Subject: Walk-behind vacuum lifter for glazing

Hello,

We hire out site machines to glazing contractors. Their crews still set large panes with hand cups and four people, and people get hurt. We want a battery-powered, walk-behind vacuum lifting robot with which one operator can fetch a pane, turn it and offer it to its opening. We expect to take 40 a year. It is a middle-priced machine: cost matters, but not ahead of safety.

It must handle panes of 425 kg with the glass up to 0.85 m ahead of the front axle, and 200 kg up to 1.2 m ahead. The middle of an upright pane has to reach 2.0 m above the floor at 425 kg and 2.4 m at 200 kg. The smallest pane is 0.9 x 0.9 m. Under power, a pane must turn right round in its own plane, go from face-down to face-up, and stand edge-on to either side for passing through doorways. For the final fit we need 40 mm of sideways movement each way without driving.

It should travel at 3.5 km/h and climb short 1 in 10 ramps with the full pane. With that pane edge-on at its side, it must stay upright on 3 degrees of cross slope.

For transport, without a pane, it may be 2.75 m long, 1.35 m wide and 2.2 m high, and weigh 1,050 kg.

It works outdoors from -10 to 40 °C. Our workshops are equipped for 24 V, and it has to charge overnight from a site socket. The vacuum side must follow EN 13155 and hold at least twice the load. Please tell us what it may carry over people. If the power fails, the pane must stay on and the operator must be warned.

Regards,
Plant manager

The designer's answer:

**What the pane asks of the machine**

1. **Load cases.** The pane weighs 425 x 9.81 = 4.17 kN. The main cases are a level boom with the pane upright ahead, and the pane swung alongside on a cross slope.

**Keeping the rear wheels on the floor**

2. **A counterbalanced machine.** Outriggers or straddle legs would meet the wall or sill below the opening, so nothing stands on the floor ahead of the front wheels. With the telescope 100 mm out, the glass is 947 mm ahead of the axle and tips with 425 x 0.947 = 402 kg m. Ballast of 385 kg, on average 1.30 m behind the axle, gives 500 kg m. With the machine's own weight, the tipping load is an estimated 745 kg there and 490 kg fully out.
3. **Drive in front, steering behind.** Under full load the rear carries only about (745 - 425) x 0.947 / 1.33 = 228 kg. At a friction of 0.6, driven rear wheels would pull 1.3 kN, but a 1 in 10 ramp needs 1.6 kN. So a 24 V transaxle drives the front wheels. Two 280 mm wheels beside the kingpin steer by tiller; they roll opposite ways as it turns, so they hardly scrub.

**Reach without a long machine**

4. **A telescopic boom.** A plain mast for 2.4 m would break the 2.2 m height limit. A fixed boom that puts glass 1.2 m ahead would be about 350 mm longer, and the machine about 3.01 m. The boom is therefore 1,372 mm from lift pivot to tilt pin, with 500 mm of stroke. The load chart allows 425 kg for the first 100 mm and 200 kg beyond.
5. **Boom tubes.** The inner tube is 100 x 80 x 6, the outer 130 x 110 x 8, both S355. At the mouth the pane bends the inner tube with 4.17 kN x 1.32 m = 5.5 kN m; over 53 cm³ that is 104 MPa, before the head's own weight. Acetal pads guide it. The side pads at the mouth adjust by screws.
6. **Side shift.** The column slides on two hardened 50 mm bars, 50 mm each way. Shifting only the head would put this mass at the boom's tip.

**Turning the glass**

7. **Tilt by rockers and links.** A cylinder straight on a head lever would be at dead centre at both ends of a 180° range. Rockers of 195 mm and links of 170 mm give -100° to +80° to the boom.
8. **Swing and rotation.** Helical rotary actuators bring their own bearings and load-holding valves. Swing off centre is allowed only with the boom under 20° and the head within 15° of upright.

**Force on each axis, the hydraulic ones at 130 bar**

| Axis | Needed | Available |
|---|---|---|
| Lift, boom level | 4.17 kN x 2.04 m = 8.5 kN m, plus about 2.1 for boom and head | 40.5 kN x 0.30 m = 12.2 kN m |
| Tilt, boom level | 4.17 kN x 0.565 m = 2.4 kN m, plus the head | 36.8 kN x 0.10 m = 3.7 kN m |
| Swing, head tipped over | 4.17 kN x 0.358 m = 1.5 kN m, plus about 0.1 | 1.65 kN m |
| Rotation | 0.49 kN m with the pane 118 mm off centre | 0.49 kN m |
| Telescope | about 7 kN with pad friction | 16 kN |
| Side shift | 0.35 kN on 3°, plus friction | 12 kN |
| Travel, 1 in 10 | 1.61 kN x 0.205 m = 330 N m | 400 N m peak |

At 60° the lift lever shrinks to 194 mm, giving 7.9 kN m, but an upright pane then needs only 5.2 plus boom and head. Tilt is tightest face-up, with the boom at 10°: 26.3 kN x 0.046 m = 1.2 kN m in pull, for 4.17 kN x 0.242 m = 1.0 plus head and further cups. Their share must be worked out; above 0.2 the cylinder must grow. The 10 N m brake holds 10 x 32 / 0.205 = 1.56 kN; the ramp pulls with 1.34 kN, without the 0.27 kN of rolling drag that driving must also overcome.

**Holding the glass when something fails**

9. **Four cups in two circuits.** A cup that seals on 300 mm at -0.7 bar presses with 4.9 kN. At a friction of 0.5 it holds 2.5 kN along the pane. Four hold 2.4 times the load; two would hold only 1.2 times. Each circuit serves two diagonal cups and has its own pump, tank, check valve and gauge.
10. **Power failure.** The release valves hold without power. A coin cell keeps the alarm alive. A stop cuts the drives, not the vacuum.
11. **A frame that adjusts.** Uprights and cup holders peg into rows of holes. Closed up, the cups cover about 800 x 660 mm.
12. **Load limiter.** Lift pressure is compared with a limit for boom and head angle. Above it, "boom up", "boom out", tilt, swing and travel are cut; "boom in" never is.

**Making 40 a year**

Forty machines don't pay for dies or castings, so the shapes suit cutting and welding.

- Chassis, column, boom and head: laser-cut S355 plate and sawn tube, welded. Pin and bush bores are finished after welding, because welding moves them.
- Nose, battery tray and tyre guards: folded S235. Hood: folded DC01. Ballast: S235 plate.
- Pins: 42CrMo4, turned, skin-hardened, ground and chromed, running in PTFE-lined bronze bushes.
- Sleeves and cup holders: square tube, broached to 0.25 mm of play a side.
- Pads: milled acetal.
- Bought: transaxle, wheels, cylinders, rotary actuators, 2 kW power pack, valve banks, vacuum parts, two 12 V 100 Ah batteries, charger, radio control, sensors.

**Hoses and cables**

- Sleeved hoses run along the boom's top. A loop beside the boom pays out with the telescope, and another serves the head.
- Coiled vacuum hoses follow the cups.

**Assembly**

1. Weld and coat the chassis; fit the transaxle, front wheels, tyre guards and ballast.
2. Fit kingpin, rear wheels and tiller.
3. Lower the column, with its lift cylinder, between the rails and push the shift bars through.
4. Fit electrics, vacuum parts and batteries; close the hood.
5. Build the boom on the bench, then pin it to the column and lift cylinder.
6. Pin on the tilt cylinder and the head, then the links and rockers.
7. Bolt on the crossbar; slide on uprights and cup holders, and secure them with linch pins.
8. Lay the boom's hoses, bleed, set the switches and teach the limiter with test weights.

Service: the hood lifts off. The tyre guards unscrew from above the nose, between the side plates, so that a front wheel can come off. Changing batteries is a workshop job, since the gear tray and pump shelf must come out. A screw lowers the boom by hand.

**Check against the brief**

The further cups, guard sensors and toe guard asked for below are still missing from the model, and must be in before release.

| Target | Verdict |
|---|---|
| 425 kg at 0.85 m | Met by calculation: 0.95 m; tipping to be tested |
| 200 kg at 1.2 m | Met by calculation: 1.35 m; tipping to be tested |
| Pane's middle at 2.0 and 2.4 m | Met: 2.28 m with the glass clear of the tyres, and 2.69 m |
| Pane 0.9 x 0.9 m | Met: cups within 800 x 660 mm |
| Turning, tilting, edge-on | Met, but tilt torque to be confirmed with the further cups: 360°; face-down to face-up with the boom at 10° (higher up it can't reach face-down, lower down not face-up); ±90° with the boom under 20° and the head within 15° of upright |
| 40 mm sideways | Met: 50 mm |
| 3.5 km/h, 1 in 10 | Met by calculation going forward: 4.0 km/h; 330 of 400 N m. Missed toward the operator: 1.1 km/h; is that enough for backing out? |
| 3° cross slope | To be tested. At the worst tilt on full steering lock, an estimated 3.4° would be too near 3°. With the pane alongside, the limiter therefore keeps the head within 15° of upright: the pane's middle then moves back by at most 242 x sin 15° + 207 x (1 - cos 15°) = 70 mm, against 242 + 207 = 449 mm face-up |
| 2.75 x 1.35 x 2.2 m | Met: 2.67 x 1.20 x 1.97 m, boom parked at 14° |
| 1,050 kg | Not yet shown: an estimated 946 kg, under a tenth below the limit and without the missing parts; to be weighed with them |
| -10 to 40 °C | To be tested, in rain too |
| 24 V, overnight charge | Met: 100 Ah / 12 A = 8.3 h, plus topping up; the charger's mains voltage must be matched to the buyer's site sockets |
| Twice the load, EN 13155 | Holding force met on dry glass: 2.4 times. Missed on wet glass: at a friction of 0.3, 4 x 4.9 x 0.3 / 4.17 = 1.4 times. More cups must be added, their number set by tests on wet glass; they load the boom's tip, and must come off for the smallest pane. Without them a wet pane may weigh at most 4 x 4.9 x 0.3 / 2 = 2.94 kN, or 300 kg, if the tests confirm 0.3. The rest to be tested |
| Over people | 250 kg on dry glass, so that each circuit alone holds twice the load, with nothing in hand: tests must first confirm the friction of 0.5; no wet pane before those on wet glass |
| Pane stays on, warning | Provided for; holding time to be tested |
| Middle price | Not costed: to be priced for 40 a year before release |

Weak spots, all still open:

- With 12 mm cheeks, the column's throat would work at an estimated 260 MPa with the pane alongside on 3°, only 355 / 260 = 1.37 to yield. The cheeks are therefore 15 mm thick. Fore and aft that raises the throat's section from 47.7 to 53.3 cm³, and sideways it gains more: 260 x 47.7 / 53.3 = 233 MPa, or 355 / 233 = 1.52 to yield. Strain must still be measured there, and the fatigue of the welds worked out.
- A pane carried alongside lies over the tyre, and one held too low would swing into it. A padded guard over each front tyre and down its outer side keeps the glass off it. The pane's lower edge must stay above the pad, at 434 mm; the bare tyre is 410 mm high. Nothing stops a lower pane yet: a sensor on each guard must cut swing and "boom down".
- With the tiller half down, a length of 345 mm would put the handlebar only 145 mm behind the tail, too close for the operator's feet. The tiller is therefore 595 mm long, which makes 381 mm, and a 600 N gas spring lifts it. Longer still it can hardly be: transport leaves 2.75 - 2.67 = 0.08 m. Feet can still get near the tail, so travel toward the operator is held to 0.3 m/s. A toe guard below the tail isn't in the model yet and must be added.
- Swing has little torque in hand with the head tipped over, and more cups will leave less. Most is needed with the pane alongside, where the limiter forbids that tilt. Within 15° of upright it needs 1.6 x sin 15° = 0.41 kN m, a sum to be redone with those cups.

design.py (build123d, millimetres) builds the pieces and their assembly, and ends with product, the parts list, where each made piece names the folder of its shop programs. Its other words: bodies: what moves as one, the first standing still; joins: how the copies of a body hold; joints: a tree, each at 0 in the pose drawn; stops: copies that meet at the end of a range; loops: pins that close a linkage; couples: gears, screws, belts and cables; rolls: how it runs on the floor; springs: their two ends; cables: drawn only; order: each copy with the way it comes from, and how far; show: about six seconds of the product at work; along: threaded on before the wire is fixed; carries: the load of its use; yearly: how many are made in a year; spec: the ratings, loads, sizes and flows of such a product; drives: what moves each axis; tools: tool points with their payload; unit: two parts of one bought reducer or screw; tolerances: datums, sizes and fits that matter, by piece. Part 1 of 4:

FILE: design.py
"""Walk-behind vacuum glazing robot for panes to 425 kg: 24 V drive axle, hydraulic boom, three-axis head, four cups."""

import math

from build123d import *

# The origin is on the floor under the front axle; the machine faces -y. Left and right are as seen from in front.

CUT = Mode.SUBTRACT
RIGHT, LEFT, REAR, FRONT, UP, DOWN = (1, 0, 0), (-1, 0, 0), (0, 1, 0), (0, -1, 0), (0, 0, 1), (0, 0, -1)
BOTH = (-1, 1)

BOOM_ANGLE, HEAD_ANGLE, PANE_ANGLE = 14, -3, 4
TILLER_LEAN = 51  # back from plumb, at rest: on any lock the grips stay over 300 clear of boom, valve banks and ballast
LIFT_LIMITS, TILT_LIMITS = (-15, 60), (-100, 80)  # boom to the floor, head to the boom
LIFT_RESERVE = 1.5  # degrees of lift past each limit, so that the piston always stands on oil and the load limiter reads the load
TELESCOPE_STROKE, SHIFT_STROKE, STEER_LIMIT, TILLER_LIMIT, CUP_STROKE = 500, 100, 80, 39, 30

# Front wheels and transaxle
TYRE_D, TYRE_W, TRACK, TREAD_BLOCKS = 410, 100, 736, 44
AXLE_Z, TYRE_RIB, VALVE_ANGLE = TYRE_D / 2, 160, 220
HUB_FACE, STUD_CIRCLE, HUB_PILOT = 345, 95, 62  # wheel flange 4 x M12 x 1.5 on 95, pilot 62
GEARBOX_X, MOTOR_Y, COUNTER_Y, MOTOR_L, BRAKE_L = (-200, -105), 124, 77, 200, 50
AXLE_RATIO, FINAL_RATIO = 32, 6
AXLE_BOLTS = [(x, y) for x in (-254, 254) for y in (-47.5, 47.5)]
SEAT_Z, SEAT_T, SEAT_X = 240, 12, 220
BRAKE_LEVER, LEVER = (121, 120), (5, 12)
RELEASE_SWITCH, RELEASE_SWITCH_AT = (18, 20, 16), (106, 260)  # on the brake: x of its middle, z of its seat

# Chassis
HALF_W, SIDE_T = 294, 6
INSIDE = HALF_W - SIDE_T
SKIRT_Z, DECK_Z, SIDE_TOP = 157, 245, 385
BULKHEAD_Y, BULKHEAD_T, BAY_END = 255, 8, 743
NOSE_LINE, NOSE_T = [(-100, SKIRT_Z), (-100, 247), (-10, 293), (BULKHEAD_Y, 293)], 3
NOSE_TOP = NOSE_LINE[-1][1]
DRAIN, DRAIN_X, LASHING_D, LASHING_AT = (42, 78), 218, 36, (216, 342)
RAIL_X, RAIL_T, RAIL_Z, RAIL_END = 178, 10, (150, 380), 1063
RAIL_NOTCH, RAIL_WINDOW, RAIL_WINDOWS = (322, 320), 85, (400, 535, 670)  # the notch takes the isolator
BATTERY, BATTERY_Y = (175, 330, 215), 305
BATTERY_PAD, BATTERY_PAD_Y = (340, 60, 16), 470  # foam, squeezed to 11
BATTERY_SPACER, BATTERY_SPACER_Z = (4, 300, 60), 215  # foam on each rail, squeezed to 3
TRAY_T, SHELF_T, BAY_GLAND = 4, 6, (214, 354)
TRAY_Y = (BATTERY_Y - 2 * TRAY_T, BATTERY_Y + BATTERY[1] + 2 * TRAY_T)
TRAY_LINE = [(TRAY_Y[1], 40), (TRAY_Y[1], 0), (TRAY_Y[0], 0), (TRAY_Y[0], 40)]
SHELF_Z = RAIL_Z[1] + SHELF_T
GEAR_TRAY_Y, SHELF_Y = (395, 560), (575, BAY_END)
TRAY_SCREWS, SHELF_SCREWS = (415, 545), (590, 728)  # along the rails' top edges
ISOLATOR, ISOLATOR_SCREWS, ISOLATOR_D, ISOLATOR_CAP = (163, 343), (-20, 20), 22, (105, 203)
CONTROLLER_SCREWS = [(x, z) for x in (-40, 64) for z in (308, 346)]
FUSE_SCREWS, HORN_SCREW, MOTOR_GLAND = [(-128, 346), (-84, 346)], (-242, 346), (30, 215)
RELEASE_X, RELEASE_Z, RELEASE_L, BRACKET_SCREWS = 100, 24, 35, [(76, 112), (76, 128)]
RELEASE_PAD, RELEASE_TIP = (32, 5), BRAKE_LEVER[0] - 9
NOSE_HOLES = [(164, 122), (180, 108)]
GUARD_T, GUARD_L, GUARD_TOP, GUARD_OUT, GUARD_LOW = 4, 380, 426, 436, 330  # over each front tyre, 11 clear of it
GUARD_LINE = [(HALF_W, 270), (HALF_W, GUARD_TOP), (GUARD_OUT, GUARD_TOP), (GUARD_OUT, GUARD_LOW)]
GUARD_PAD_T = 2 * GUARD_T  # so that it lies close round the sheet's fold
GUARD_PAD_LINE = [(HALF_W + 10, GUARD_TOP + GUARD_PAD_T), (GUARD_OUT + GUARD_PAD_T, GUARD_TOP + GUARD_PAD_T), (GUARD_OUT + GUARD_PAD_T, GUARD_LOW)]
GUARD_SCREWS = [(60, 303), (165, 303)]  # from inside, where a key reaches them with the wheel on
BRACKET_LINE = [(0, RELEASE_Z + 12), (0, 0), (-32, 0)]

# Hood and what stands on it
HOOD_T, HOOD_LEAN = 2, 15
HOOD_PLAY, HOOD_BUFFER = 1.5, (6.4, 24, 2)  # a side, taken up by a rubber washer at each screw
HOOD_X = HALF_W + HOOD_PLAY
HOOD_LINE = [(BULKHEAD_Y - HOOD_T, 358), (BULKHEAD_Y - HOOD_T, 392), (525, 520), (746, 520)]
HOOD_KNEE, HOOD_TOP, HOOD_END = HOOD_LINE[1][1], HOOD_LINE[3][1], HOOD_LINE[3][0]
HOOD_SLOPE = math.degrees(math.atan2(HOOD_TOP - HOOD_KNEE, HOOD_LINE[2][0] - HOOD_LINE[1][0]))
HOOD_SIDE_LINE = [(HOOD_X + HOOD_T - (HOOD_TOP - HOOD_KNEE) * math.tan(math.radians(HOOD_LEAN)), HOOD_TOP),
                  (HOOD_X + HOOD_T, HOOD_KNEE), (HOOD_X + HOOD_T, DECK_Z)]
LIP_SCREWS, HOOD_SIDE_SCREWS = [(-254, 370), (254, 370)], [(725, 360)]
HANDLE, HANDLE_AT = (84, 44), (572, 86)  # window in the leaning side
CASE, CASE_UP, CASE_SCREWS = (330, 258, 46), 165, [(x, y) for x in (-130, 130) for y in (-90, 90)]
CANISTER, CANISTER_D, CANISTER_L, CANISTER_FEET = (8, 700), 86, 226, [(-135, -22), (135, 22)]
FILLER, FILLER_D, REMOTE = (-30, 602), 90, (128, 578)

# Under the hood
TANK_X, TANK_Y, TANK_D, TANK_L = 238, 440, 90, 230  # vacuum tanks
TANK_FEET, TANK_PORTS = (-126, 126), (-85, 20, -35)  # switch, valve, check valve
PUMP_Y, PUMP_FEET, PUMP_PORT = 657, (-68, 68), (15, -70, 100)
PACK_Y, PACK_FOOT, PACK_SCREWS = 664, 11, [(x, y) for x in (32, 73) for y in (598, 730)]
PACK_PORTS, PORT_PITCH, FITTING_L = (52, 678), 32, 18  # four G1/4 unions under the pump block
CHARGER, CHARGER_FEET = (-80, 692), (-80, 80)
BOARD, BOARD_AT, BOARD_LIFT = (110, 104, 1.6), (-167, 451), 10
BOX_WALL, BOX_PLAY, BOX_H = 2.5, 2, 62  # the board's box
BOARD_HOLES = [(x, y) for x in (5, BOARD[0] - 5) for y in (5, BOARD[1] - 5)]
BOARD_PLUGS = {"supply": (21, 81), "pump A": (56, 80), "pump B": (80, 80), "sounder": (17, 9), "valve A": (50, 9), "horn": (61.5, 9),
               "valve B": (73, 9), "commands": (89, 9)}
BOX_ENTRIES = {"supply": (7, LEFT, 44), "pump A": (6, LEFT, 52), "pump B": (6, RIGHT, 52), "commands": (6, FRONT, 39),
               **dict.fromkeys(("sounder", "valve A", "horn", "valve B"), (5, FRONT, 36))}  # lead, way out, height
RECEIVER, RECEIVER_FEET = (0, 490), (-58, 58)
FUSE_BOX, FUSE_BOX_FEET = (-112, 420), (-44, 44)
CONTACTORS, CONTACTOR_FEET = [(85, 505), (143, 505)], (-42, 42)
SOUNDER, SOUNDER_FEET = (155, 428), (-20, 20)
SENSOR, SENSOR_FEET, CHASSIS_SENSOR = (40, 30, 15), (-29, 29), (93, 436)  # inclinometers
SENSOR_GLANDS, GLAND_TOP = (8, -8), 20  # the bus goes in at one and on from the other

# Tail and ballast
TAIL_WALL_T, TAIL_DECK_Z, TAIL_END = 12, (363, 375), 1510
TAIL_Y = RAIL_END + TAIL_WALL_T
TAIL_X, TAIL_T, TAIL_TOP, TAIL_BOX_END = 56, 10, 650, 1385
WEIGHT_Y, WEIGHT_TOP, WEIGHT_T, WEIGHTS_A_SIDE = (TAIL_Y + 2, 1335), 645, 15, 13
STACK_X = TAIL_X + TAIL_T
STACK_END = STACK_X + WEIGHTS_A_SIDE * WEIGHT_T
ROD_AT, ROD_D, ROD_L, COLLAR_L = (1152, 577), 40, 600, 30
BAR_AT, BAR_SIZE, BAR_END = (1115, 497), 30, 290
LIGHT_TUBE = (3, 4.5)  # wall, corner radius
SLAB_T, SLAB_COUNT, LOWER_SLAB_T = 60, 4, 70
SLAB_RODS, SLAB_BOLTS = [(-130, 1450), (130, 1450)], [(-130, 1140), (130, 1140)]

# Steering
KINGPIN_Y, REAR_D, REAR_W, REAR_X = 1330, 280, 64, 36
STEER_TUBE_D, STEER_TUBE_Z = 82, (345, 660)
LOWER_BEARING, UPPER_BEARING = (40, 68, 19), (35, 62, 18)  # 32008 and 32007
SEAT_GRIP = 0.04  # interference of a pressed bearing ring
KINGPIN_TOP_D, STOP_PIN_Z, STOP_RADIUS, STOP_D, TILLER_Z = 29.6, 682, 64, 16, 745
KINGPIN_THREAD = (35, 1.5, STEER_TUBE_Z[1] - REAR_D / 2 - 2, STEER_TUBE_Z[1] - REAR_D / 2 + 12)  # d, pitch, from, to
STOP_ANGLE = STEER_LIMIT + math.degrees(math.asin((STOP_D + 12) / 2 / STOP_RADIUS))
STEM, STEM_FOOT, HANDLEBAR_UP, HANDLEBAR_L, HANDLEBAR_D, HANDLEBAR_WALL, FORK_T = (30, 40), 32, 595, 420, 22, 2.5, 6
TILLER_STOP_D, TILLER_STOP_R = 14, 32
TILLER_REACH = (KINGPIN_TOP_D + TILLER_STOP_D) / 2
TILLER_SWEEP = math.pi - math.asin(TILLER_REACH / TILLER_STOP_R) - math.radians(TILLER_LIMIT)
TILLER_STOPS = [(-TILLER_REACH, -22), (TILLER_STOP_R * math.sin(TILLER_SWEEP), TILLER_STOP_R * math.cos(TILLER_SWEEP))]
STRUT_X, STRUT_Z, STRUT_UP = -32, 700, 250  # the gas spring's studs: their plane, on the kingpin, along the stem
STRUT_TUBE, STRUT_ROD_D, BALL_D = (18, 110), 8, 10

# Column on its side shift
CHEEK_X, CHEEK_T, PLATE_T = 63, 15, 12
SHIFT_BARS, SHIFT_D, SLIDE_L, SLIDE_BUSH = [(700, 200), (1010, 200)], 50, 250, (50, 55, 50)
SHIFT_AT, SHIFT_SCREWS = (900, 200), [(y, z) for y in (-22, 22) for z in (-22, 22)]
PIVOT, LIFT_BASE = (1090, 793), (790, 215)
LIFT_BLOCK = ((35, 110), (-32, 32), (25, 62))  # the load-holding valve on the lift barrel's cap end
OVERLOAD_PORT, LIFT_PORT = (LIFT_BLOCK[0][1], 14, 50), (LIFT_BLOCK[0][1], -18, 50)
BOOM_SWITCH = (1035, 768)  # in the column's cheek, where the boom lug covers it up to 20 degrees of lift
SHIFT_PIPE, SHIFT_PORTS = 32, [(x, 52, 26) for x in (-16, 16)]  # the pipe to the rod side, above the barrel's axis
COLUMN_FRONT, COLUMN_REAR, WEB_T = [(866, 268), (999, 690)], [(1042, 250), (1042, 720)], 6  # the back web runs on past the cheeks' throat
BANK_AT, BANK_SCREWS = (1194, 783), [(-34, -32), (34, 32)]

# Boom: x along it from the pivot, y up, z across
TUBE_Y, OUTER, INNER = 105, (130, 110), (100, 80)
OUTER_WALL, OUTER_R, TUBE_WALL, TUBE_R = 8, 12, 6, 9
OUTER_X, MOUTH_MITRE, INNER_X = (-120, 715), 30, (-55, 1205)
LIFT_EYE, LUG_Z = (302, 0), 34
BOOM_SWITCH_REACH = CHEEK_X + CHEEK_T - LUG_Z - PLATE_T - 3
TELESCOPE_PINS = ((-90, TUBE_Y), (795, TUBE_Y))
TILT_BASE, ROCKER_PIVOT, TILT_PIVOT = (630, -10), (1270, 125), (1372, 66)
ROCKER_L, LINK_L, LINK_W = 195, 170, 44
PAD, PAD_PITCH, PAD_X = (60, 62, 6.6), 30, {"rear": -20, "top": 640, "bottom": 715}  # faced to suit each pair of tubes
PAD_KEEPERS, KEEPER_D, KEEPER_SEAT = [(x, z) for x in (-15, 15) for z in (-16, 16)], 12, 3.5
PAD_SINK, BAND_X, BAND_W = 2, (660, 750), 98  # what a rear pad can wear before its screws touch
REACH_SWITCH_X = INNER_X[0] + 100  # the inner tube covers it for the first 100 of its stroke
BOOM_SENSOR_X = 140  # on the outer tube's right side
TELESCOPE_PORTS = [(-22, 26, -16), (-22, 8, 16)]  # from the base pin; elbows turn the hoses aside, clear of the kingpin
SIDE_PAD_X, SIDE_PAD_H, ADJUSTERS = (515, 690), 80, [(565, TUBE_Y + 26), (535, TUBE_Y - 26)]
MANIFOLD_X, MANIFOLD_L, MANIFOLD_T, MANIFOLD_SCREWS = 960, 120, 24, (-52, 52)
GAUGES, GAUGE_D, GAUGE_UP = [(-26, 12), (26, 12)], 50, 36
COLLAR_T, CAP_T, PIN_PLAY = 10, 6, 0.08
SHIM_T, EYE_PLAY = 1.5, 4  # for the tubes' scatter in width: shims are picked from 0.5 to 2.5
SHIMMED_W = INNER[1] - 1 - 2 * SHIM_T
FORK_W = INNER[1] + 2 * PLATE_T
ROCKER_Z = FORK_W / 2 + CAP_T + 2  # the rockers pass over the tilt pin's caps
ROCKER_W = 2 * (ROCKER_Z + PLATE_T)

# Head: x forward from the tilt pin, y up, z across
LINK_EYE, HEAD_CHEEK_Z, FACE_X, FACE_T, FACE_Y = (103, -74), 22, 113, 15, (-36, 120)
FACE_SCREWS, MOUNT_W = [(z, y) for z in (-48, 48) for y in (-15, 42, 99)], 120  # a socket passes the mount to the foot bolts
SWING_X, SWING_D, SWING_Y, SWING_PLATE_T, SWING_CIRCLE = 207, 150, (-105, 137), 20, 80
FOOT_BOLTS, FOOT_T = [(x, y) for x in (-62, 62) for y in (-78, 78)], 20
FOOT_Y = SWING_Y[1] + SWING_PLATE_T
SWING_VALVE, SWING_PORTS = ((58, 92), (-38, 38), (18, 104)), [(76, -38, 30), (76, 38, 62)]
SWING_CAM, CAM_GAP = (128, 22), 2  # radius and width of the swing plate's tongue, which covers the switch for 5 degrees each way
SWITCH_Y, SWITCH_REACH, SWITCH_BRACKET = SWING_Y[1] + 8, 12, (30, 5)
SWITCH_X = SWING_X - SWING_CAM[0] - CAM_GAP - SWITCH_REACH
SWITCH_LINE = [(FACE_X, FACE_Y[1] - 12), (SWITCH_X, FACE_Y[1] - 12), (SWITCH_X, SWITCH_Y + 15)]
HEAD_SENSOR_Y = 64  # on the back of the head's face
CARTRIDGE_LEAN = 20
BANJO_EYE, FERRULE_L = 15, 50
HUB_X, HUB_Y, ROTATOR_D, ROTATOR_REAR = 322, 242, 120, 108
ROTATOR_PLUGS = [(s * 38, ROTATOR_D / 2 + 14, z) for s, z in ((-1, -70), (1, -70), (-1, -104))]

# Cup frame: x along the crossbar from the hub, y along the uprights, z toward the pane
HUB_PLATE, HUB_D, HUB_WALL, HUB_L, HUB_CIRCLE = (180, 114), 108, 5, 48, 70
CROSSBAR, CROSSBAR_L, CROSSBAR_HOLES, END_PIN = 40, 1200, (245, 545, 578), 22
UPRIGHT, UPRIGHT_L, UPRIGHTS_AT = 45, 1070, (-195, 305)
DOG, DOG_HOLE, SLEEVE_DOG = (7, 5), 7.5, 55  # the point of an M10 screw pegs each setting, and its shoulder stops the rattle
CROSSBAR_SETTINGS, UPRIGHT_SETTINGS = range(250, 471, 55), range(155, 456, 25)  # holes in the back walls
CROSSBAR_WALL, UPRIGHT_WALL, FRAME_R = 4, 3, 6
SLEEVE, HOLDER, SLEEVE_L, GUSSET_T, GUSSET_H = 50, 55, 107, 5, 112
SLEEVE_STOCK, SLEEVE_PLAY = 5, 0.25  # broached to slide on precision tube, so that the walls carry the pane's moment after 1 degree
SLEEVE_WALL = (SLEEVE - CROSSBAR) / 2 - SLEEVE_PLAY
UPRIGHT_Z = CROSSBAR + SLEEVE_WALL
HOLDER_L, GUIDE_D, GUIDE_Z, CUP_STEM_D = 80, 32, (5, 100), 20
CUP_D, CUP_Z, CUP_DEPTH, CUP_PORT, CUP_RIBS = 322, 195, 48, 85, 17
CUPS = [(-1, 305, 282), (1, 230, 131), (-1, -280, 273), (1, -305, 176)]  # side, height, angle of the port
STEM_THREADS = [(16, 2, GUIDE_Z[0] - 27, GUIDE_Z[0] - 3), (16, 2, CUP_Z + 3, CUP_Z + 20)]  # d, pitch, from, to
LINCH_RING, LINCH_EYE = 64, 9
SPRING_D, SPRING_WIRE, SPRING_FREE = 33, 3.5, 110

# Standard parts
SOCKET_HEAD = {3: (5.5, 2.5), 4: (7, 3), 5: (8.5, 4), 6: (10, 5), 8: (13, 6), 12: (18, 10)}  # head, key
BUTTON_HEAD = {3: (5.7, 2), 4: (7.6, 2.5), 5: (9.5, 3), 6: (10.5, 4)}
HEXAGON = {4: (7, 2.8), 5: (8, 3.5), 6: (10, 4), 8: (13, 5.3), 10: (16, 6.4), 12: (18, 7.5), 16: (24, 10), 20: (30, 12.5)}  # flats, head height


def meet(p, r, q, s):
    """The point that lies r from p and s from q, to the right of the line from p to q."""
    p, q = Vector(*p), Vector(*q)
    span, way = (q - p).length, (q - p).normalized()
    along = (r * r - s * s + span * span) / (2 * span)
    return tuple(p + way * along + Vector(way.Y, -way.X) * math.sqrt(r * r - along * along))[:2]


def swung(point, angle, about=(0, 0)):
    return tuple(Vector(*point).rotate(Axis.Z, angle) + Vector(*about))[:2]


def link_pin(tilt):
    return swung(LINK_EYE, tilt, TILT_PIVOT)


def rod_pin(tilt):
    return meet(ROCKER_PIVOT, ROCKER_L, link_pin(tilt), LINK_L)


def lift_eye(lift):
    return swung(LIFT_EYE, 180 - lift, PIVOT)


def cylinder(bore, rod, pin, lengths, barrel, eyes):
    """A cylinder's sizes; lengths: between its pins at both ends of the stroke, eyes: widths at base and rod, with PTFE-lined bushes."""
    return {"bore": bore, "rod": rod, "pin": pin, "closed": lengths[0], "stroke": lengths[1] - lengths[0], "barrel": barrel, "eyes": eyes}


TILT = HEAD_ANGLE - BOOM_ANGLE
PISTON_L, GLAND_L, BARREL_WALL = 30, 22, 5
LIFT_CYLINDER = cylinder(63, 32, 30, [math.dist(LIFT_BASE, lift_eye(a + s * LIFT_RESERVE)) for s, a in zip(BOTH, LIFT_LIMITS)], 462,
                         (2 * CHEEK_X - 1, 2 * LUG_Z - 1))
TILT_CYLINDER = cylinder(60, 32, 25, [math.dist(TILT_BASE, rod_pin(a)) for a in TILT_LIMITS], 432, (SHIMMED_W, INNER[1] - 1))
TELESCOPE_CYLINDER = cylinder(50, 30, 25, [math.dist(*TELESCOPE_PINS) + out for out in (0, TELESCOPE_STROKE)], 610,
                              (OUTER[1] - 2 * OUTER_WALL - EYE_PLAY, INNER[1] - 2 * TUBE_WALL - EYE_PLAY))


# ---------------------------------------------------------------- sketches and features

def upward(wire):
    face = Face(wire)
    return face if face.normal_at().Z > 0 else -face


def outline(*corners):
    """A face through corners (x, y), or (x, y, radius) where the corner is rounded."""
    face = upward(Wire.make_polygon([c[:2] for c in corners]))
    for x, y, radius in (c for c in corners if len(c) == 3 and c[2]):
        face = face.fillet_2d(radius, [min(face.vertices(), key=lambda v: math.hypot(v.X - x, v.Y - y))])
    return face


def mirrored(*corners):
    """The same, from the corners of its right half."""
    return outline(*corners, *[(-c[0], *c[1:]) for c in reversed(corners)])


def wrapped(*discs):
    """A face wrapped anticlockwise round discs (x, y, radius); a radius of 0 is a corner, a negative one a hollow."""
    normals, edges = [], []
    for a, b in zip(discs, discs[1:] + discs[:1]):
        normals.append(math.atan2(b[1] - a[1], b[0] - a[0]) - math.acos((a[2] - b[2]) / math.dist(a[:2], b[:2])))
    rim = lambda disc, angle: (disc[0] + disc[2] * math.cos(angle), disc[1] + disc[2] * math.sin(angle))
    for k, disc in enumerate(discs):
        if disc[2]:
            sweep = (normals[k] - normals[k - 1]) % math.tau - math.tau * (disc[2] < 0)
            edges.append(Edge.make_three_point_arc(*(rim(disc, normals[k - 1] + sweep * share) for share in (0, 0.5, 1))))
        edges.append(Edge.make_line(rim(disc, normals[k]), rim(discs[(k + 1) % len(discs)], normals[k])))
    return upward(Wire(edges))


def rectangle(xs, ys, radius=0):
    return outline((xs[0], ys[0], radius), (xs[1], ys[0], radius), (xs[1], ys[1], radius), (xs[0], ys[1], radius))


def about(size, centre=0):
    return centre - size / 2, centre + size / 2


def strip(line, thickness):
    """The section of a folded sheet that lies to the right of line; every fold turns right, with an inside radius of one thickness."""
    ways = [(Vector(*b) - Vector(*a)).normalized() for a, b in zip(line, line[1:])]
    inward = [Vector(way.Y, -way.X) for way in ways]
    inner = [Vector(*p) + (a + b) * (thickness / (1 + a.dot(b))) for p, a, b in zip(line, inward[:1] + inward, inward + inward[-1:])]
    folds = [0] + [1] * (len(line) - 2) + [0]
    return outline(*[(*p, f * 2 * thickness) for p, f in zip(line, folds)], *[(p.X, p.Y, f * thickness) for p, f in zip(inner, folds)][::-1])


def block(xs, ys, zs, radius=0, mode=Mode.ADD):
    extrude(Plane.XY.offset(zs[0]) * rectangle(xs, ys, radius), zs[1] - zs[0], mode=mode)


def rod(d, start, end, mode=Mode.ADD):
    way = Vector(end) - Vector(start)
    with Locations(Plane(start, z_dir=way)):
        Cylinder(d / 2, way.length, align=(Align.CENTER, Align.CENTER, Align.MIN), mode=mode)


def rod_x(d, xs, y=0, z=0, mode=Mode.ADD):
    rod(d, (xs[0], y, z), (xs[1], y, z), mode)


def rod_y(d, ys, x=0, z=0, mode=Mode.ADD):
    rod(d, (x, ys[0], z), (x, ys[1], z), mode)


def rod_z(d, zs, x=0, y=0, mode=Mode.ADD):
    rod(d, (x, y, zs[0]), (x, y, zs[1]), mode)


def hexagon(flats, start, end, mode=Mode.ADD):
    way = Vector(end) - Vector(start)
    corners = [swung((flats / math.sqrt(3), 0), 60 * k) for k in range(6)]
    extrude(Plane(start, z_dir=way) * outline(*corners), way.length, mode=mode)


def turned(*profile, mode=Mode.ADD):
    """Revolves the profile (radius, z) about z."""
    revolve(Plane.XZ * outline(*profile), Axis.Z, mode=mode)


def ring(bore, d, z0, z1, edge=0.5):
    """A turned ring with its four edges broken."""
    a, b = bore / 2, d / 2
    turned((a + edge, z0), (b - edge, z0), (b, z0 + edge), (b, z1 - edge), (b - edge, z1), (a + edge, z1), (a, z1 - edge), (a, z0 + edge))


def holes(d, spots):
    with Locations(*spots):
        Hole(d / 2)


def tube(size, wall, radius, xs):
    """Rectangular tube along x, size[0] in y and size[1] in z."""
    for less, mode in ((0, Mode.ADD), (wall, CUT)):
        section = rectangle(about(size[0] - 2 * less), about(size[1] - 2 * less), radius - less)
        extrude(Plane.YZ.offset(xs[0]) * section, xs[1] - xs[0], mode=mode)


def circle(d, count, start=0):
    return [swung((d / 2, 0), start + 360 * k / count) for k in range(count)]


def shifted(spots, by):
    return [(x + by[0], y + by[1]) for x, y in spots]


def along_y(at, offsets):
    return [(at[0], at[1] + offset) for offset in offsets]


def along_x(at, offsets):
    return [(at[0] + offset, at[1]) for offset in offsets]


# ---------------------------------------------------------------- places

def facing(point, way):
    return Plane(point, z_dir=way).location


def side(x, at=(0, 0)):
    """An upright plate that runs fore and aft, with its left face at x."""
    return Plane.YZ.offset(x).location * Pos(*at)


def sides(x, thickness):
    return [side(-x - thickness), side(x)]


def across(y):
    """An upright plate that runs across, with its rear face at y."""
    return Plane.XZ.offset(-y).location


def pair(z, thickness):
    return [Pos(0, 0, z), Pos(0, 0, -z - thickness)]


def ends(place, length):
    """Both ends of something that lies along z about its middle, each looking outward."""
    return [place * Pos(0, 0, length / 2), place * Rot(180, 0, 0) * Pos(0, 0, length / 2)]


def toward(start, end):
    return Pos(*start) * Rot(0, 0, math.degrees(math.atan2(end[1] - start[1], end[0] - start[0])))


def crosswise(at):
    """An axis across the machine through (y, z), pointing left."""
    return Plane((0, *at), x_dir=FRONT, z_dir=LEFT).location


AXLE = Pos(0, 0, AXLE_Z)
WHEELS = [facing((s * HUB_FACE, 0, AXLE_Z), (s, 0, 0)) for s in BOTH]
REAR_AXLE = crosswise((KINGPIN_Y, REAR_D / 2))
TILLER = side(0, (KINGPIN_Y, TILLER_Z))
STEM_PLACE = TILLER * Rot(0, 0, 90 - TILLER_LEAN)
HANDLEBAR = STEM_PLACE * Pos(HANDLEBAR_UP, 0)
CONTROLS = HANDLEBAR * Rot(0, 0, TILLER_LEAN)  # x up, y forward
STOP_BOX = CONTROLS * Rot(0, 0, TILLER_LIMIT / 2) * Pos(0, 0, 60)  # the belly button looks straight back with the tiller half down
STRUT_ENDS = (KINGPIN_Y, STRUT_Z), swung((STRUT_UP, 0), 90 - TILLER_LEAN, (KINGPIN_Y, TILLER_Z))
STRUT, STRUT_L = side(STRUT_X) * toward(*STRUT_ENDS), math.dist(*STRUT_ENDS)
SLOPE = Plane((0, *HOOD_LINE[1]), x_dir=RIGHT, z_dir=Vector(UP).rotate(Axis.X, HOOD_SLOPE))
LEANING = Plane((HOOD_X + HOOD_T, 0, HOOD_KNEE), x_dir=REAR, z_dir=Vector(RIGHT).rotate(Axis.Y, -HOOD_LEAN))
BANKS = [Plane((s * (CHEEK_X + CHEEK_T), *BANK_AT), x_dir=(0, s, 0), z_dir=(s, 0, 0)).location for s in BOTH]
BOOM = crosswise(PIVOT) * Rot(0, 0, BOOM_ANGLE)
TUBE = BOOM * Pos(0, TUBE_Y)
HEAD = BOOM * Pos(*TILT_PIVOT) * Rot(0, 0, TILT)
SWING = HEAD * Pos(SWING_X, 0) * Rot(-90, 0, 0)  # x forward, z up
HUB = HEAD * Pos(HUB_X, HUB_Y) * Rot(0, 90, 0)  # x to the right, y up, z forward
FRAME = HUB * Rot(0, 0, PANE_ANGLE)
CARRIERS = [FRAME * Pos(x, 0) * Rot(0, 0, 90 - 90 * s) for s, x in zip(BOTH, UPRIGHTS_AT)]  # x outward
HOLDERS = [FRAME * Pos(UPRIGHTS_AT[s > 0], y) * Rot(0, 0, 90 - 90 * s) for s, y, _ in CUPS]
STEMS = [place * Pos((HOLDER + GUIDE_D) / 2, 0) for place in HOLDERS]
CUP_PLACES = [place * Pos(0, 0, CUP_Z) * Rot(0, 0, port - 90 + 90 * s) for place, (s, _, port) in zip(STEMS, CUPS)]
LIFT_LINE = side(0) * toward(LIFT_BASE, lift_eye(BOOM_ANGLE))
TILT_LINE = BOOM * toward(TILT_BASE, rod_pin(TILT))
LIFT_LENGTH, TILT_LENGTH = math.dist(LIFT_BASE, lift_eye(BOOM_ANGLE)), math.dist(TILT_BASE, rod_pin(TILT))


# ---------------------------------------------------------------- chassis

def make_side_plate():
    with BuildPart() as part:
        extrude(outline(*NOSE_LINE[:3], (0, NOSE_TOP), (BULKHEAD_Y - 9, SIDE_TOP), (BAY_END, SIDE_TOP, 5), (BAY_END, DECK_Z),
                        (340, DECK_Z, 40), (BULKHEAD_Y + 20, SKIRT_Z, 20), (30, SKIRT_Z, 5), (30, AXLE_Z + 30, 25),
                        (-30, AXLE_Z + 30, 25), (-30, SKIRT_Z, 5)), SIDE_T)
        holes(6, HOOD_SIDE_SCREWS)
        holes(6.6, GUARD_SCREWS)
        holes(LASHING_D, [LASHING_AT])
    return part.part


def make_nose():
    with BuildPart() as part:
        extrude(Plane.YZ * strip(NOSE_LINE, NOSE_T), INSIDE, both=True)
        block(about(36, BRAKE_LEVER[0]), about(18, BRAKE_LEVER[1]), about(20, NOSE_TOP), 2, CUT)
        for s in BOTH:  # drains
            block(about(DRAIN[0], s * DRAIN_X), about(2 * DRAIN[1], BULKHEAD_Y), about(20, NOSE_TOP), 2, CUT)
        for x, y in BRACKET_SCREWS + NOSE_HOLES:
            rod_z(4.5, about(20, NOSE_TOP), x, y, CUT)
    return part.part


def make_tyre_guard():  # drilled to fit either side
    with BuildPart() as part:
        extrude(Plane.XZ * strip(GUARD_LINE, GUARD_T), GUARD_L / 2, both=True)
        for y, z in GUARD_SCREWS:
            for s in BOTH:
                rod_x(7, about(12, HALF_W), s * y, z, CUT)
    return part.part


def make_guard_pad():
    with BuildPart() as part:
        extrude(Plane.XZ * strip(GUARD_PAD_LINE, GUARD_PAD_T), GUARD_L / 2, both=True)
    return part.part


def make_bulkhead():
    with BuildPart() as part:
        extrude(mirrored((RAIL_X + RAIL_T, RAIL_Z[0]), (INSIDE, SKIRT_Z), (INSIDE, SIDE_TOP)), BULKHEAD_T)
        holes(6, LIP_SCREWS)
        holes(6.6, [*CONTROLLER_SCREWS, *FUSE_SCREWS, HORN_SCREW, *along_x(ISOLATOR, ISOLATOR_SCREWS)])
        holes(ISOLATOR_D + 1, [ISOLATOR])
        holes(40, [MOTOR_GLAND])
    return part.part


def make_rail():
    front, (low, high) = BULKHEAD_Y + BULKHEAD_T, RAIL_Z
    with BuildPart() as part:
        extrude(outline((front, low), (RAIL_END, low), (RAIL_END, high), (RAIL_NOTCH[0], high, 5), (*RAIL_NOTCH, 10), (front, RAIL_NOTCH[1])), RAIL_T)
        for y in RAIL_WINDOWS:
            block(about(RAIL_WINDOW, y), (265, 350), (0, RAIL_T), 25, CUT)
        holes(SHIFT_D, SHIFT_BARS[:1])
        holes(SHIFT_D + 0.5, SHIFT_BARS[1:])  # the rear bar finds the column's spacing
        holes(9, shifted(SHIFT_SCREWS, SHIFT_AT))
        for y in TRAY_SCREWS + SHELF_SCREWS:
            rod_y(5, (RAIL_Z[1] - 14, RAIL_Z[1]), y, RAIL_T / 2, CUT)
    return part.part


def make_battery_tray():
    with BuildPart() as part:
        extrude(Plane.YZ * strip(TRAY_LINE, TRAY_T), RAIL_X, both=True)
        for s in BOTH:  # drains
            rod_z(20, (0, TRAY_T), s * 90, sum(TRAY_Y) / 2, CUT)
    return part.part


def make_deck():
    with BuildPart() as part:
        extrude(rectangle(about(INSIDE - RAIL_X - RAIL_T), (BULKHEAD_Y + BULKHEAD_T, BAY_END)), SHELF_T)
        holes(6, along_y((0, TANK_Y), TANK_FEET) + along_y((0, PUMP_Y), PUMP_FEET))
    return part.part


def make_bay_wall():  # passes the axle's moment from side plate to rail
    with BuildPart() as part:
        extrude(rectangle(about(INSIDE - RAIL_X - RAIL_T), (DECK_Z + SHELF_T, RAIL_Z[1])), BULKHEAD_T)
        holes(40, [(BAY_GLAND[0] - TANK_X, BAY_GLAND[1])])
    return part.part


def make_axle_seat():
    with BuildPart() as part:
        extrude(rectangle(about(INSIDE - SEAT_X), (-68, BULKHEAD_Y)), SEAT_T)
        holes(12, [(x - (INSIDE + SEAT_X) / 2, y) for x, y in AXLE_BOLTS if x > 0])
    return part.part


def make_tail_wall():
    with BuildPart() as part:
        extrude(mirrored((RAIL_X + RAIL_T, RAIL_Z[0]), (RAIL_X + RAIL_T, 400, 10), (STACK_X, 505, 20), (STACK_X, TAIL_TOP)), TAIL_WALL_T)
    return part.part


def make_tail_deck():
    with BuildPart() as part:
        extrude(mirrored((240, TAIL_Y, 5), (240, WEIGHT_Y[1], 40), (200, TAIL_END, 40)), TAIL_DECK_Z[1] - TAIL_DECK_Z[0])
        holes(STEER_TUBE_D + 0.4, [(0, KINGPIN_Y)])
        holes(22, SLAB_RODS)
        holes(10, SLAB_BOLTS)
    return part.part


def make_tail_cheek():
    with BuildPart() as part:
        extrude(rectangle((TAIL_Y, TAIL_BOX_END), (TAIL_DECK_Z[1], TAIL_TOP)), TAIL_T)
        holes(ROD_D + 0.4, [ROD_AT])
    return part.part


def make_head_plate():
    with BuildPart() as part:
        extrude(rectangle(about(160), about(2 * (TAIL_BOX_END - KINGPIN_Y)), 12), TAIL_T)
        holes(STEER_TUBE_D + 0.4, [(0, 0)])
    return part.part


def make_steering_tube():
    length, r = STEER_TUBE_Z[1] - STEER_TUBE_Z[0], STEER_TUBE_D / 2
    (low, low_w), (high, high_w) = ((d - SEAT_GRIP, width) for _, d, width in (LOWER_BEARING, UPPER_BEARING))
    with BuildPart() as part:
        turned((r, 0), (r, length), (high / 2 + 1, length), (high / 2, length - 1), (high / 2, length - high_w), (28, length - high_w),
               (28, low_w), (low / 2, low_w), (low / 2, 1), (low / 2 + 1, 0))
    return part.part


def make_steering_stop():
    with BuildPart() as part:
        rod_z(STOP_D, (0, 30))
    return part.part


def make_ballast_rod():
    with BuildPart() as part:
        rod_z(ROD_D, about(ROD_L))
        chamfer(part.edges().filter_by(GeomType.CIRCLE), 2)
    return part.part


def make_ballast_bar():
    with BuildPart() as part:
        tube((BAR_SIZE, BAR_SIZE), *LIGHT_TUBE, (0, BAR_END - STACK_X))
    return part.part


def make_ballast_collar():
    with BuildPart() as part:
        ring(ROD_D + 0.5, 56, 0, COLLAR_L, 1)
        rod_x(8, (0, 28), z=COLLAR_L / 2, mode=CUT)
    return part.part


def make_weight():
    (y0, y1), z0, notch = WEIGHT_Y, TAIL_DECK_Z[1], BAR_AT[0] + BAR_SIZE / 2 + 4
    with BuildPart() as part:
        extrude(outline((y0, z0, 8), (y1 - 70, z0, 30), (y1, z0 + 70, 30), (y1, WEIGHT_TOP, 30), (y0, WEIGHT_TOP, 35),
                        (y0, 552, 8), (notch, 552, 10), (notch, 468, 10), (y0, 468, 12)), WEIGHT_T)
        block((1190, 1290), (592, 620), (0, WEIGHT_T), 12, CUT)  # hand hold
        holes(ROD_D + 1, [ROD_AT])
    return part.part


def make_upper_slab():
    with BuildPart() as part:
        extrude(mirrored((STACK_X + 18, TAIL_BOX_END + 5, 10), (STACK_X + 18, WEIGHT_Y[1] + 8, 10), (236, WEIGHT_Y[1] + 8, 10), (200, TAIL_END, 40)), SLAB_T)
        holes(22, SLAB_RODS)
    return part.part


def make_lower_slab():
    with BuildPart() as part:
        extrude(rectangle(about(400), (TAIL_Y + 10, TAIL_END), 40), LOWER_SLAB_T)
        holes(STEER_TUBE_D + 20, [(0, KINGPIN_Y)])
        holes(22, SLAB_RODS)
        holes(11, SLAB_BOLTS)
    return part.part


def make_pump_shelf():
    with BuildPart() as part:
        extrude(rectangle(about(2 * (RAIL_X + RAIL_T + 2)), SHELF_Y, 5), SHELF_T)
        holes(5.5, [(s * (RAIL_X + RAIL_T / 2), y) for s in BOTH for y in SHELF_SCREWS])
        block(*(about(PORT_PITCH + 30, middle) for middle in PACK_PORTS), (0, SHELF_T), 6, CUT)
        holes(5, PACK_SCREWS + along_x(CHARGER, CHARGER_FEET))
    return part.part


def make_gear_tray():  # holds the batteries down through a foam pad
    with BuildPart() as part:
        extrude(rectangle(about(2 * (RAIL_X + RAIL_T + 2)), GEAR_TRAY_Y, 5), SHELF_T)
        holes(5.5, [(s * (RAIL_X + RAIL_T / 2), y) for s in BOTH for y in TRAY_SCREWS])
        holes(5, along_y(RECEIVER, RECEIVER_FEET) + along_x(FUSE_BOX, FUSE_BOX_FEET) + [spot for at in CONTACTORS for spot in along_y(at, CONTACTOR_FEET)])
        holes(5, along_x(CHASSIS_SENSOR, SENSOR_FEET))
        holes(3, shifted(BOARD_HOLES, BOARD_AT) + along_y(SOUNDER, SOUNDER_FEET))
    return part.part


def make_release_bracket():
    with BuildPart() as part:
        extrude(Plane.XZ * strip(BRACKET_LINE, NOSE_T), 15, both=True)
        holes(4.5, shifted(BRACKET_SCREWS, (-RELEASE_X, -BRAKE_LEVER[1])))
        rod_x(9, (-NOSE_T, 0), z=RELEASE_Z, mode=CUT)
    return part.part


def make_vacuum_board():
    with BuildPart() as part:
        extrude(rectangle((0, BOARD[0]), (0, BOARD[1])), BOARD[2])
        holes(3.2, BOARD_HOLES)
    return part.part


# ---------------------------------------------------------------- hood

def hood_inside(z):
    """Half the width between the hood's leaning sides at the height z."""
    return HOOD_X - 0.1 - (z - HOOD_KNEE) * math.tan(math.radians(HOOD_LEAN))


def make_hood_top():
    (front, _), _, (crease, _), _ = HOOD_LINE
    plan = mirrored((INSIDE - 2, front - 1), (INSIDE - 2, front + 8), (hood_inside(HOOD_KNEE + 10), front + 21),
                    (hood_inside(HOOD_TOP), crease - 3), (hood_inside(HOOD_TOP), HOOD_END))
    with BuildPart() as part:
        extrude(Plane.YZ * strip(HOOD_LINE, HOOD_T), HOOD_X, both=True)
        extrude(plan, HOOD_TOP + 1, mode=Mode.INTERSECT)
        for x, z in LIP_SCREWS:
            rod_y(7, about(8, front), x, z, CUT)
        for x, y in CASE_SCREWS:
            rod(5.5, *(SLOPE.from_local_coords((x, CASE_UP + y, z)) for z in about(8)), CUT)
        for d, (x, y) in [(FILLER_D + 4, FILLER), *((5.5, spot) for spot in shifted(CANISTER_FEET, CANISTER))]:  # the hood lifts over the filler cap
            rod_z(d, about(8, HOOD_TOP), x, y, CUT)
    return part.part


def make_right_hood_side():
    front, crease, rise = HOOD_LINE[1][0], HOOD_LINE[2][0], math.dist(*HOOD_SIDE_LINE[:2])
    start = front + 14
    with BuildPart() as part:
        extrude(Plane.XZ.offset(-HOOD_END) * strip(HOOD_SIDE_LINE, HOOD_T), HOOD_END - start)
        extrude(LEANING * outline((start, rise * 14 / (crease - front)), (crease, rise), (crease, rise + 5), (start, rise + 5)), 5, both=True, mode=CUT)
        extrude(LEANING * rectangle(about(HANDLE[0], HANDLE_AT[0]), about(HANDLE[1], HANDLE_AT[1]), 3), 5, both=True, mode=CUT)
        for y, z in HOOD_SIDE_SCREWS:
            rod_x(7, about(8, HOOD_X), y, z, CUT)
    return part.part


def make_left_hood_side():
    with BuildPart() as part:
        add(make_right_hood_side())
        mirror(about=Plane.YZ, mode=Mode.REPLACE)
    return part.part


def make_hood_back():
    under = HOOD_TOP - HOOD_T
    with BuildPart() as part:
        extrude(mirrored((TANK_X, 420, 20), (TANK_X, DECK_Z, 4), (HOOD_X, DECK_Z), (HOOD_X, HOOD_KNEE - 1), (hood_inside(under), under)), HOOD_T)
    return part.part


# ---------------------------------------------------------------- steering

def make_rear_axle():
    end = REAR_X + REAR_W - 0.2
    half = [(22.5, 29), (21.5, 30), (16, 30), (16, REAR_X), (12.5, REAR_X), (12.5, end - 1), (11.5, end), (4, end), (4, end - 20), (0, end - 21.4)]
    with BuildPart() as part:
        turned(*half, *[(r, -z) for r, z in reversed(half)])
        rod_y(24.2, about(45), mode=CUT)
    return part.part


def make_kingpin():  # from the rear axle up
    low, high = (z - REAR_D / 2 for z in STEER_TUBE_Z)
    top, r = TILLER_Z + 15 - REAR_D / 2, KINGPIN_TOP_D / 2
    seat, neck = (LOWER_BEARING[0] + SEAT_GRIP) / 2, UPPER_BEARING[0] / 2
    with BuildPart() as part:
        turned((0, -18), (11, -18), (12, -17), (12, 22.5), (25, 22.5), (25, low), (seat, low), (seat, low + 20), (19, low + 22),
               (19, high - 22), (neck, high - 20), (neck, high + 11), (neck - 1, high + 12), (r, high + 12), (r, top - 1), (r - 1, top), (0, top))
        rod_y(12 - SEAT_GRIP, about(40), z=STOP_PIN_Z - REAR_D / 2, mode=CUT)
        rod_x(12.2, about(40), z=TILLER_Z - REAR_D / 2, mode=CUT)
        rod_x(8, (-r, 4), z=STRUT_Z - REAR_D / 2, mode=CUT)
    return part.part


def make_wheel_spacer():
    with BuildPart() as part:
        ring(25.4, 32, 0, REAR_W - 30)
    return part.part


def make_tiller_fork():
    tops = [(*swung((s * 9, 95), -TILLER_LEAN), 5) for s in (1, -1)]
    with BuildPart() as part:
        extrude(wrapped((*TILLER_STOPS[0], 13), (*TILLER_STOPS[1], 13), *tops, (0, 0, 18)), FORK_T)
        holes(12.2, [(0, 0)])
        holes(TILLER_STOP_D + 0.4, TILLER_STOPS)
    return part.part


def make_tiller_stop():
    with BuildPart() as part:
        rod_z(TILLER_STOP_D, about(STEM[0] + 2 * FORK_T))
    return part.part


def make_tiller_stem():
    with BuildPart() as part:
        tube(STEM[::-1], *LIGHT_TUBE, (STEM_FOOT, HANDLEBAR_UP + 22))
        holes(HANDLEBAR_D + 0.5, [(HANDLEBAR_UP, 0)])
        rod_z(9, (-STEM[0] / 2, 0), STRUT_UP, mode=CUT)
        rod_y(11, (-STEM[1] / 2, 0), HANDLEBAR_UP, mode=CUT)
    return part.part


def make_handlebar():
    with BuildPart() as part:
        rod_z(HANDLEBAR_D, about(HANDLEBAR_L))
        rod_z(HANDLEBAR_D - 2 * HANDLEBAR_WALL, about(HANDLEBAR_L), mode=CUT)
        rod_y(DOG_HOLE, (-HANDLEBAR_D / 2, 0), mode=CUT)
    return part.part


# ---------------------------------------------------------------- column

def make_column_cheek():
    with BuildPart() as part:
        extrude(outline((652, 152, 25), (1058, 152, 15), (1058, 662, 30), (1245, 728, 15), (1245, 838, 15), (1040, 850, 55),
                        (851, 252, 30), (652, 248, 25)), CHEEK_T)
        holes(70.4, SHIFT_BARS)
        holes(35, [PIVOT])
        holes(30, [LIFT_BASE])
        holes(8, shifted(BANK_SCREWS + [(-y, z) for y, z in BANK_SCREWS], BANK_AT))
        holes(12, [BOOM_SWITCH])
        extrude(wrapped((*SHIFT_AT, 29), (SHIFT_AT[0], SHIFT_AT[1] + SHIFT_PIPE, 12)), CHEEK_T, mode=CUT)  # passes the shift barrel and its pipe
    return part.part


def make_shift_lug():
    with BuildPart() as part:
        extrude(rectangle(about(80), about(80), 10), PLATE_T)
        holes(16.5, [(0, 0)])
    return part.part


def make_column_front():
    with BuildPart() as part:
        extrude(rectangle((0, math.dist(*COLUMN_FRONT)), about(2 * CHEEK_X)), WEB_T)
    return part.part


def make_column_back():
    with BuildPart() as part:
        extrude(rectangle((0, math.dist(*COLUMN_REAR)), about(2 * CHEEK_X)), WEB_T)
    return part.part


def bush_housing(d, length, bush, bore):
    """A tube with a seat for a bush (bore, outside, length) in each end."""
    half = [(bore / 2, length / 2 - bush[2]), (bush[1] / 2, length / 2 - bush[2]), (bush[1] / 2, length / 2 - 0.5),
            (bush[1] / 2 + 0.5, length / 2), (d / 2, length / 2)]
    turned(*half, *[(r, -z) for r, z in reversed(half)])


def make_slide_tube():
    with BuildPart() as part:
        bush_housing(70, SLIDE_L, SLIDE_BUSH, 52)
    return part.part


def pin(d, length, thread=8, neck=None):
    """A pin with a tapped hole in each end for its cap; neck: the diameter of ends that carry a plate against a shoulder.

    It stands still in its plates, where the friction is twice that in the PTFE-lined bushes.
    """
    r, end = (d - PIN_PLAY) / 2, length / 2
    if neck:
        n, end = (neck - PIN_PLAY) / 2, end - 0.8
        rim = [(r, length / 2 - PLATE_T - 0.5), (r - 0.5, length / 2 - PLATE_T), (n, length / 2 - PLATE_T), (n, end - 1), (n - 1, end)]
    else:
        rim = [(r, end - 1), (r - 1, end)]
    half = [*rim, (thread / 2, end), (thread / 2, end - 2.5 * thread), (0, end - 2.5 * thread - 1.4)]
    turned(*half, *[(r, -z) for r, z in reversed(half)])


def make_shift_bar():
    with BuildPart() as part:
        pin(SHIFT_D, 2 * (RAIL_X + RAIL_T))
    return part.part


def make_pivot_pin():
    with BuildPart() as part:
        pin(35, 2 * (CHEEK_X + CHEEK_T))
    return part.part


def make_lift_base_pin():
    with BuildPart() as part:
        pin(30, 2 * (CHEEK_X + CHEEK_T))
    return part.part


def make_lift_eye_pin():
    with BuildPart() as part:
        pin(30, 2 * (LUG_Z + PLATE_T))
    return part.part


def make_telescope_base_pin():
    with BuildPart() as part:
        pin(25, OUTER[1])
    return part.part


def make_telescope_eye_pin():
    with BuildPart() as part:
        pin(25, INNER[1])
    return part.part


def make_tilt_base_pin():
    with BuildPart() as part:
        pin(25, FORK_W)
    return part.part


def make_tilt_pin():
    with BuildPart() as part:
        pin(30, FORK_W)
    return part.part


def make_rocker_pin():
    with BuildPart() as part:
        pin(25, ROCKER_W, neck=20)
    return part.part


def make_link_pin():
    with BuildPart() as part:
        pin(25, FORK_W, neck=20)
    return part.part


def cap(d):
    """A pin's cap, countersunk for ISO 10642 M8."""
    turned((4.5, 0), (d / 2, 0), (d / 2, CAP_T - 1), (d / 2 - 1, CAP_T), (9, CAP_T), (4.5, CAP_T - 4.5))


def make_small_cap():
    with BuildPart() as part:
        cap(32)
    return part.part


def make_pin_cap():
    with BuildPart() as part:
        cap(44)
    return part.part


def make_bar_cap():
    with BuildPart() as part:
        cap(62)
    return part.part

# ---------------------------------------------------------------- boom

def make_outer_tube():
    h, w = OUTER[0] / 2, OUTER[1] / 2
    slant = (h + 1) * math.tan(math.radians(MOUTH_MITRE))
    with BuildPart() as part:
        tube(OUTER, OUTER_WALL, OUTER_R, (OUTER_X[0], OUTER_X[1] + slant))
        extrude(outline((OUTER_X[1] + slant, -h - 1), (OUTER_X[1] + slant, h + 1), (OUTER_X[1] - slant, h + 1)), w, both=True, mode=CUT)
        holes(25, [(TELESCOPE_PINS[0][0], 0)])
        holes(20, shifted(ADJUSTERS, (0, -TUBE_Y)))
        for s, x in ((1, PAD_X["top"]), (-1, PAD_X["bottom"])):
            for dx, z in PAD_KEEPERS:
                rod_y(KEEPER_D, (0, s * h), x + dx, z, CUT)
        rod_z(18, (-w, 0), REACH_SWITCH_X, mode=CUT)
        for x in SENSOR_FEET:
            rod_z(5, (-w, 0), BOOM_SENSOR_X + x, mode=CUT)
    return part.part


def make_mouth_band():  # backs the wall under the bottom pad
    with BuildPart() as part:
        extrude(rectangle(BAND_X, about(BAND_W), 8), TUBE_WALL)
        holes(KEEPER_D + 2, shifted(PAD_KEEPERS, (PAD_X["bottom"], 0)))
    return part.part


def make_boom_lug():
    top = TUBE_Y - OUTER[0] / 2
    with BuildPart() as part:
        extrude(wrapped((-80, top, 0), (0, 0, 44), (*LIFT_EYE, 31), (LIFT_EYE[0] + 75, top, 0)), PLATE_T)
        holes(56.4, [(0, 0)])
        holes(30, [LIFT_EYE])
    return part.part


def make_pivot_tube():
    with BuildPart() as part:
        bush_housing(56, 2 * CHEEK_X - 1, (35, 39, 40), 36)
    return part.part


def make_mouth_collar():
    y0, y1 = about(OUTER[0] - 2 * OUTER_R - 6, TUBE_Y)
    slant = (y1 - TUBE_Y) * math.tan(math.radians(MOUTH_MITRE))
    with BuildPart() as part:
        extrude(outline((470, y0, 8), (OUTER_X[1] - 8 + slant, y0, 4), (OUTER_X[1] - 8 - slant, y1, 8), (500, y1, 8)), COLLAR_T)
        holes(20, ADJUSTERS)
    return part.part


def make_inner_tube():
    with BuildPart() as part:
        tube(INNER, TUBE_WALL, TUBE_R, INNER_X)
        holes(25, [(TELESCOPE_PINS[1][0], 0)])
        for x in about(PAD_PITCH, PAD_X["rear"]):
            rod_y(6, about(INNER[0]), x, mode=CUT)
            rod_z(6, about(INNER[1]), x, mode=CUT)
        for x in MANIFOLD_SCREWS:
            rod_y(6, (0, INNER[0] / 2), MANIFOLD_X + x, mode=CUT)
    return part.part


def make_tube_end():
    with BuildPart() as part:
        extrude(rectangle(about(INNER[0] - TUBE_WALL), about(INNER[1] - TUBE_WALL), 6), TUBE_WALL)
        holes(12, [(-30, 0)])  # drain
    return part.part


def make_tilt_bracket():
    with BuildPart() as part:
        extrude(wrapped((*TILT_BASE, 28), (800, -14, 20), (905, 70, 12), (772, 76, 6), (756, 39, -10)), PLATE_T)
        holes(25, [TILT_BASE])
    return part.part


def make_tip_cheek():
    with BuildPart() as part:
        extrude(wrapped((1100, TUBE_Y - 26, 10), (*TILT_PIVOT, 34), (*ROCKER_PIVOT, 48), (1100, TUBE_Y + 26, 10)), PLATE_T)
        holes(40.4, [ROCKER_PIVOT])
        holes(30, [TILT_PIVOT])
    return part.part


def make_rocker_tube():
    with BuildPart() as part:
        bush_housing(40, 2 * ROCKER_Z - 1, (25, 28, 25), 26)
    return part.part


def make_rear_pad():
    with BuildPart() as part:
        block(about(PAD[0]), about(PAD[1]), (0, PAD[2]), 5)
        with Locations(*[(x, 0, PAD[2]) for x in about(PAD_PITCH)]):
            CounterSinkHole(3.3, 6.72 + PAD_SINK, counter_sink_angle=90)
    return part.part


def make_mouth_pad():  # the keepers' tips sit in its seats
    with BuildPart() as part:
        block(about(PAD[0]), about(PAD[1]), (0, PAD[2]), 5)
        for spot in PAD_KEEPERS:
            rod_z(KEEPER_D + 0.5, (PAD[2] - KEEPER_SEAT, PAD[2]), *spot, CUT)
    return part.part


def make_side_pad():  # the adjusters' tips sit in its seats
    with BuildPart() as part:
        block(SIDE_PAD_X, about(SIDE_PAD_H), (0, PAD[2]), 5)
        for x, y in ADJUSTERS:
            for s in BOTH:
                rod_z(20.4, (PAD[2] - 3, PAD[2]), x, s * (y - TUBE_Y), CUT)
    return part.part


def make_rocker():
    with BuildPart() as part:
        extrude(wrapped((0, 0, 21), (ROCKER_L, 0, 21)), PLATE_T)
        holes(20, [(0, 0), (ROCKER_L, 0)])
    return part.part


def make_tilt_link():
    with BuildPart() as part:
        extrude(wrapped((0, 0, LINK_W / 2), (LINK_L, 0, LINK_W / 2)), PLATE_T)
        holes(28, [(0, 0)])
        holes(20, [(LINK_L, 0)])
    return part.part


# ---------------------------------------------------------------- head

def make_head_cheek():
    with BuildPart() as part:
        extrude(wrapped((0, 0, 34), (*LINK_EYE, 29.5), (FACE_X, FACE_Y[0] - 1, 0), (FACE_X, FACE_Y[1] - 8, 0), (FACE_X - 12, FACE_Y[1] - 8, 0)), PLATE_T)
        holes(50.4, [(0, 0)])
        holes(40.4, [LINK_EYE])
    return part.part


def make_head_face():
    with BuildPart() as part:
        extrude(rectangle(about(130), FACE_Y, 8), FACE_T)
        holes(13.5, FACE_SCREWS)
        holes(5, along_y((0, HEAD_SENSOR_Y), SENSOR_FEET))
    return part.part


def make_switch_bracket():
    width, thickness = SWITCH_BRACKET
    with BuildPart() as part:
        extrude(strip(SWITCH_LINE, thickness), width / 2, both=True)
        rod_x(12, (SWITCH_X, SWITCH_X + thickness), SWITCH_Y, mode=CUT)
    return part.part


def make_tilt_tube():
    with BuildPart() as part:
        bush_housing(50, SHIMMED_W, (30, 34, 30), 31)
    return part.part


def make_link_tube():
    with BuildPart() as part:
        bush_housing(40, INNER[1] - 1, (25, 28, 25), 26)
    return part.part


def make_swing_plate():
    with BuildPart() as part:
        rod_z(SWING_D - 6, (0, SWING_PLATE_T))
        for k in (0, 1):
            extrude(wrapped((*FOOT_BOLTS[k], 20), (*FOOT_BOLTS[3 - k], 20)), SWING_PLATE_T)
        block((-SWING_CAM[0], 0), about(SWING_CAM[1]), (0, SWING_PLATE_T), 2)  # cam of the swing switch
        fillet([e for e in part.edges().filter_by(Axis.Z) if abs(math.hypot(*tuple(e.center())[:2]) - SWING_D / 2 + 3) < 0.1 and abs(e.center().Y) > 1], 10)
        holes(17.5, FOOT_BOLTS)
        with Locations(*[(*spot, SWING_PLATE_T) for spot in circle(SWING_CIRCLE, 8, 22.5)]):
            CounterSinkHole(6.75, 13.6, counter_sink_angle=90)
    return part.part


# ---------------------------------------------------------------- cup frame

def make_hub_plate():
    with BuildPart() as part:
        extrude(rectangle(about(HUB_PLATE[0]), about(HUB_PLATE[1]), 32), PLATE_T)
        holes(12.5, circle(HUB_CIRCLE, 8, 22.5))
        holes(20, [(0, 0)])
    return part.part


def make_hub_ring():
    with BuildPart() as part:
        rod_z(HUB_D, (0, HUB_L))
        rod_z(HUB_D - 2 * HUB_WALL, (0, HUB_L), mode=CUT)
    return part.part
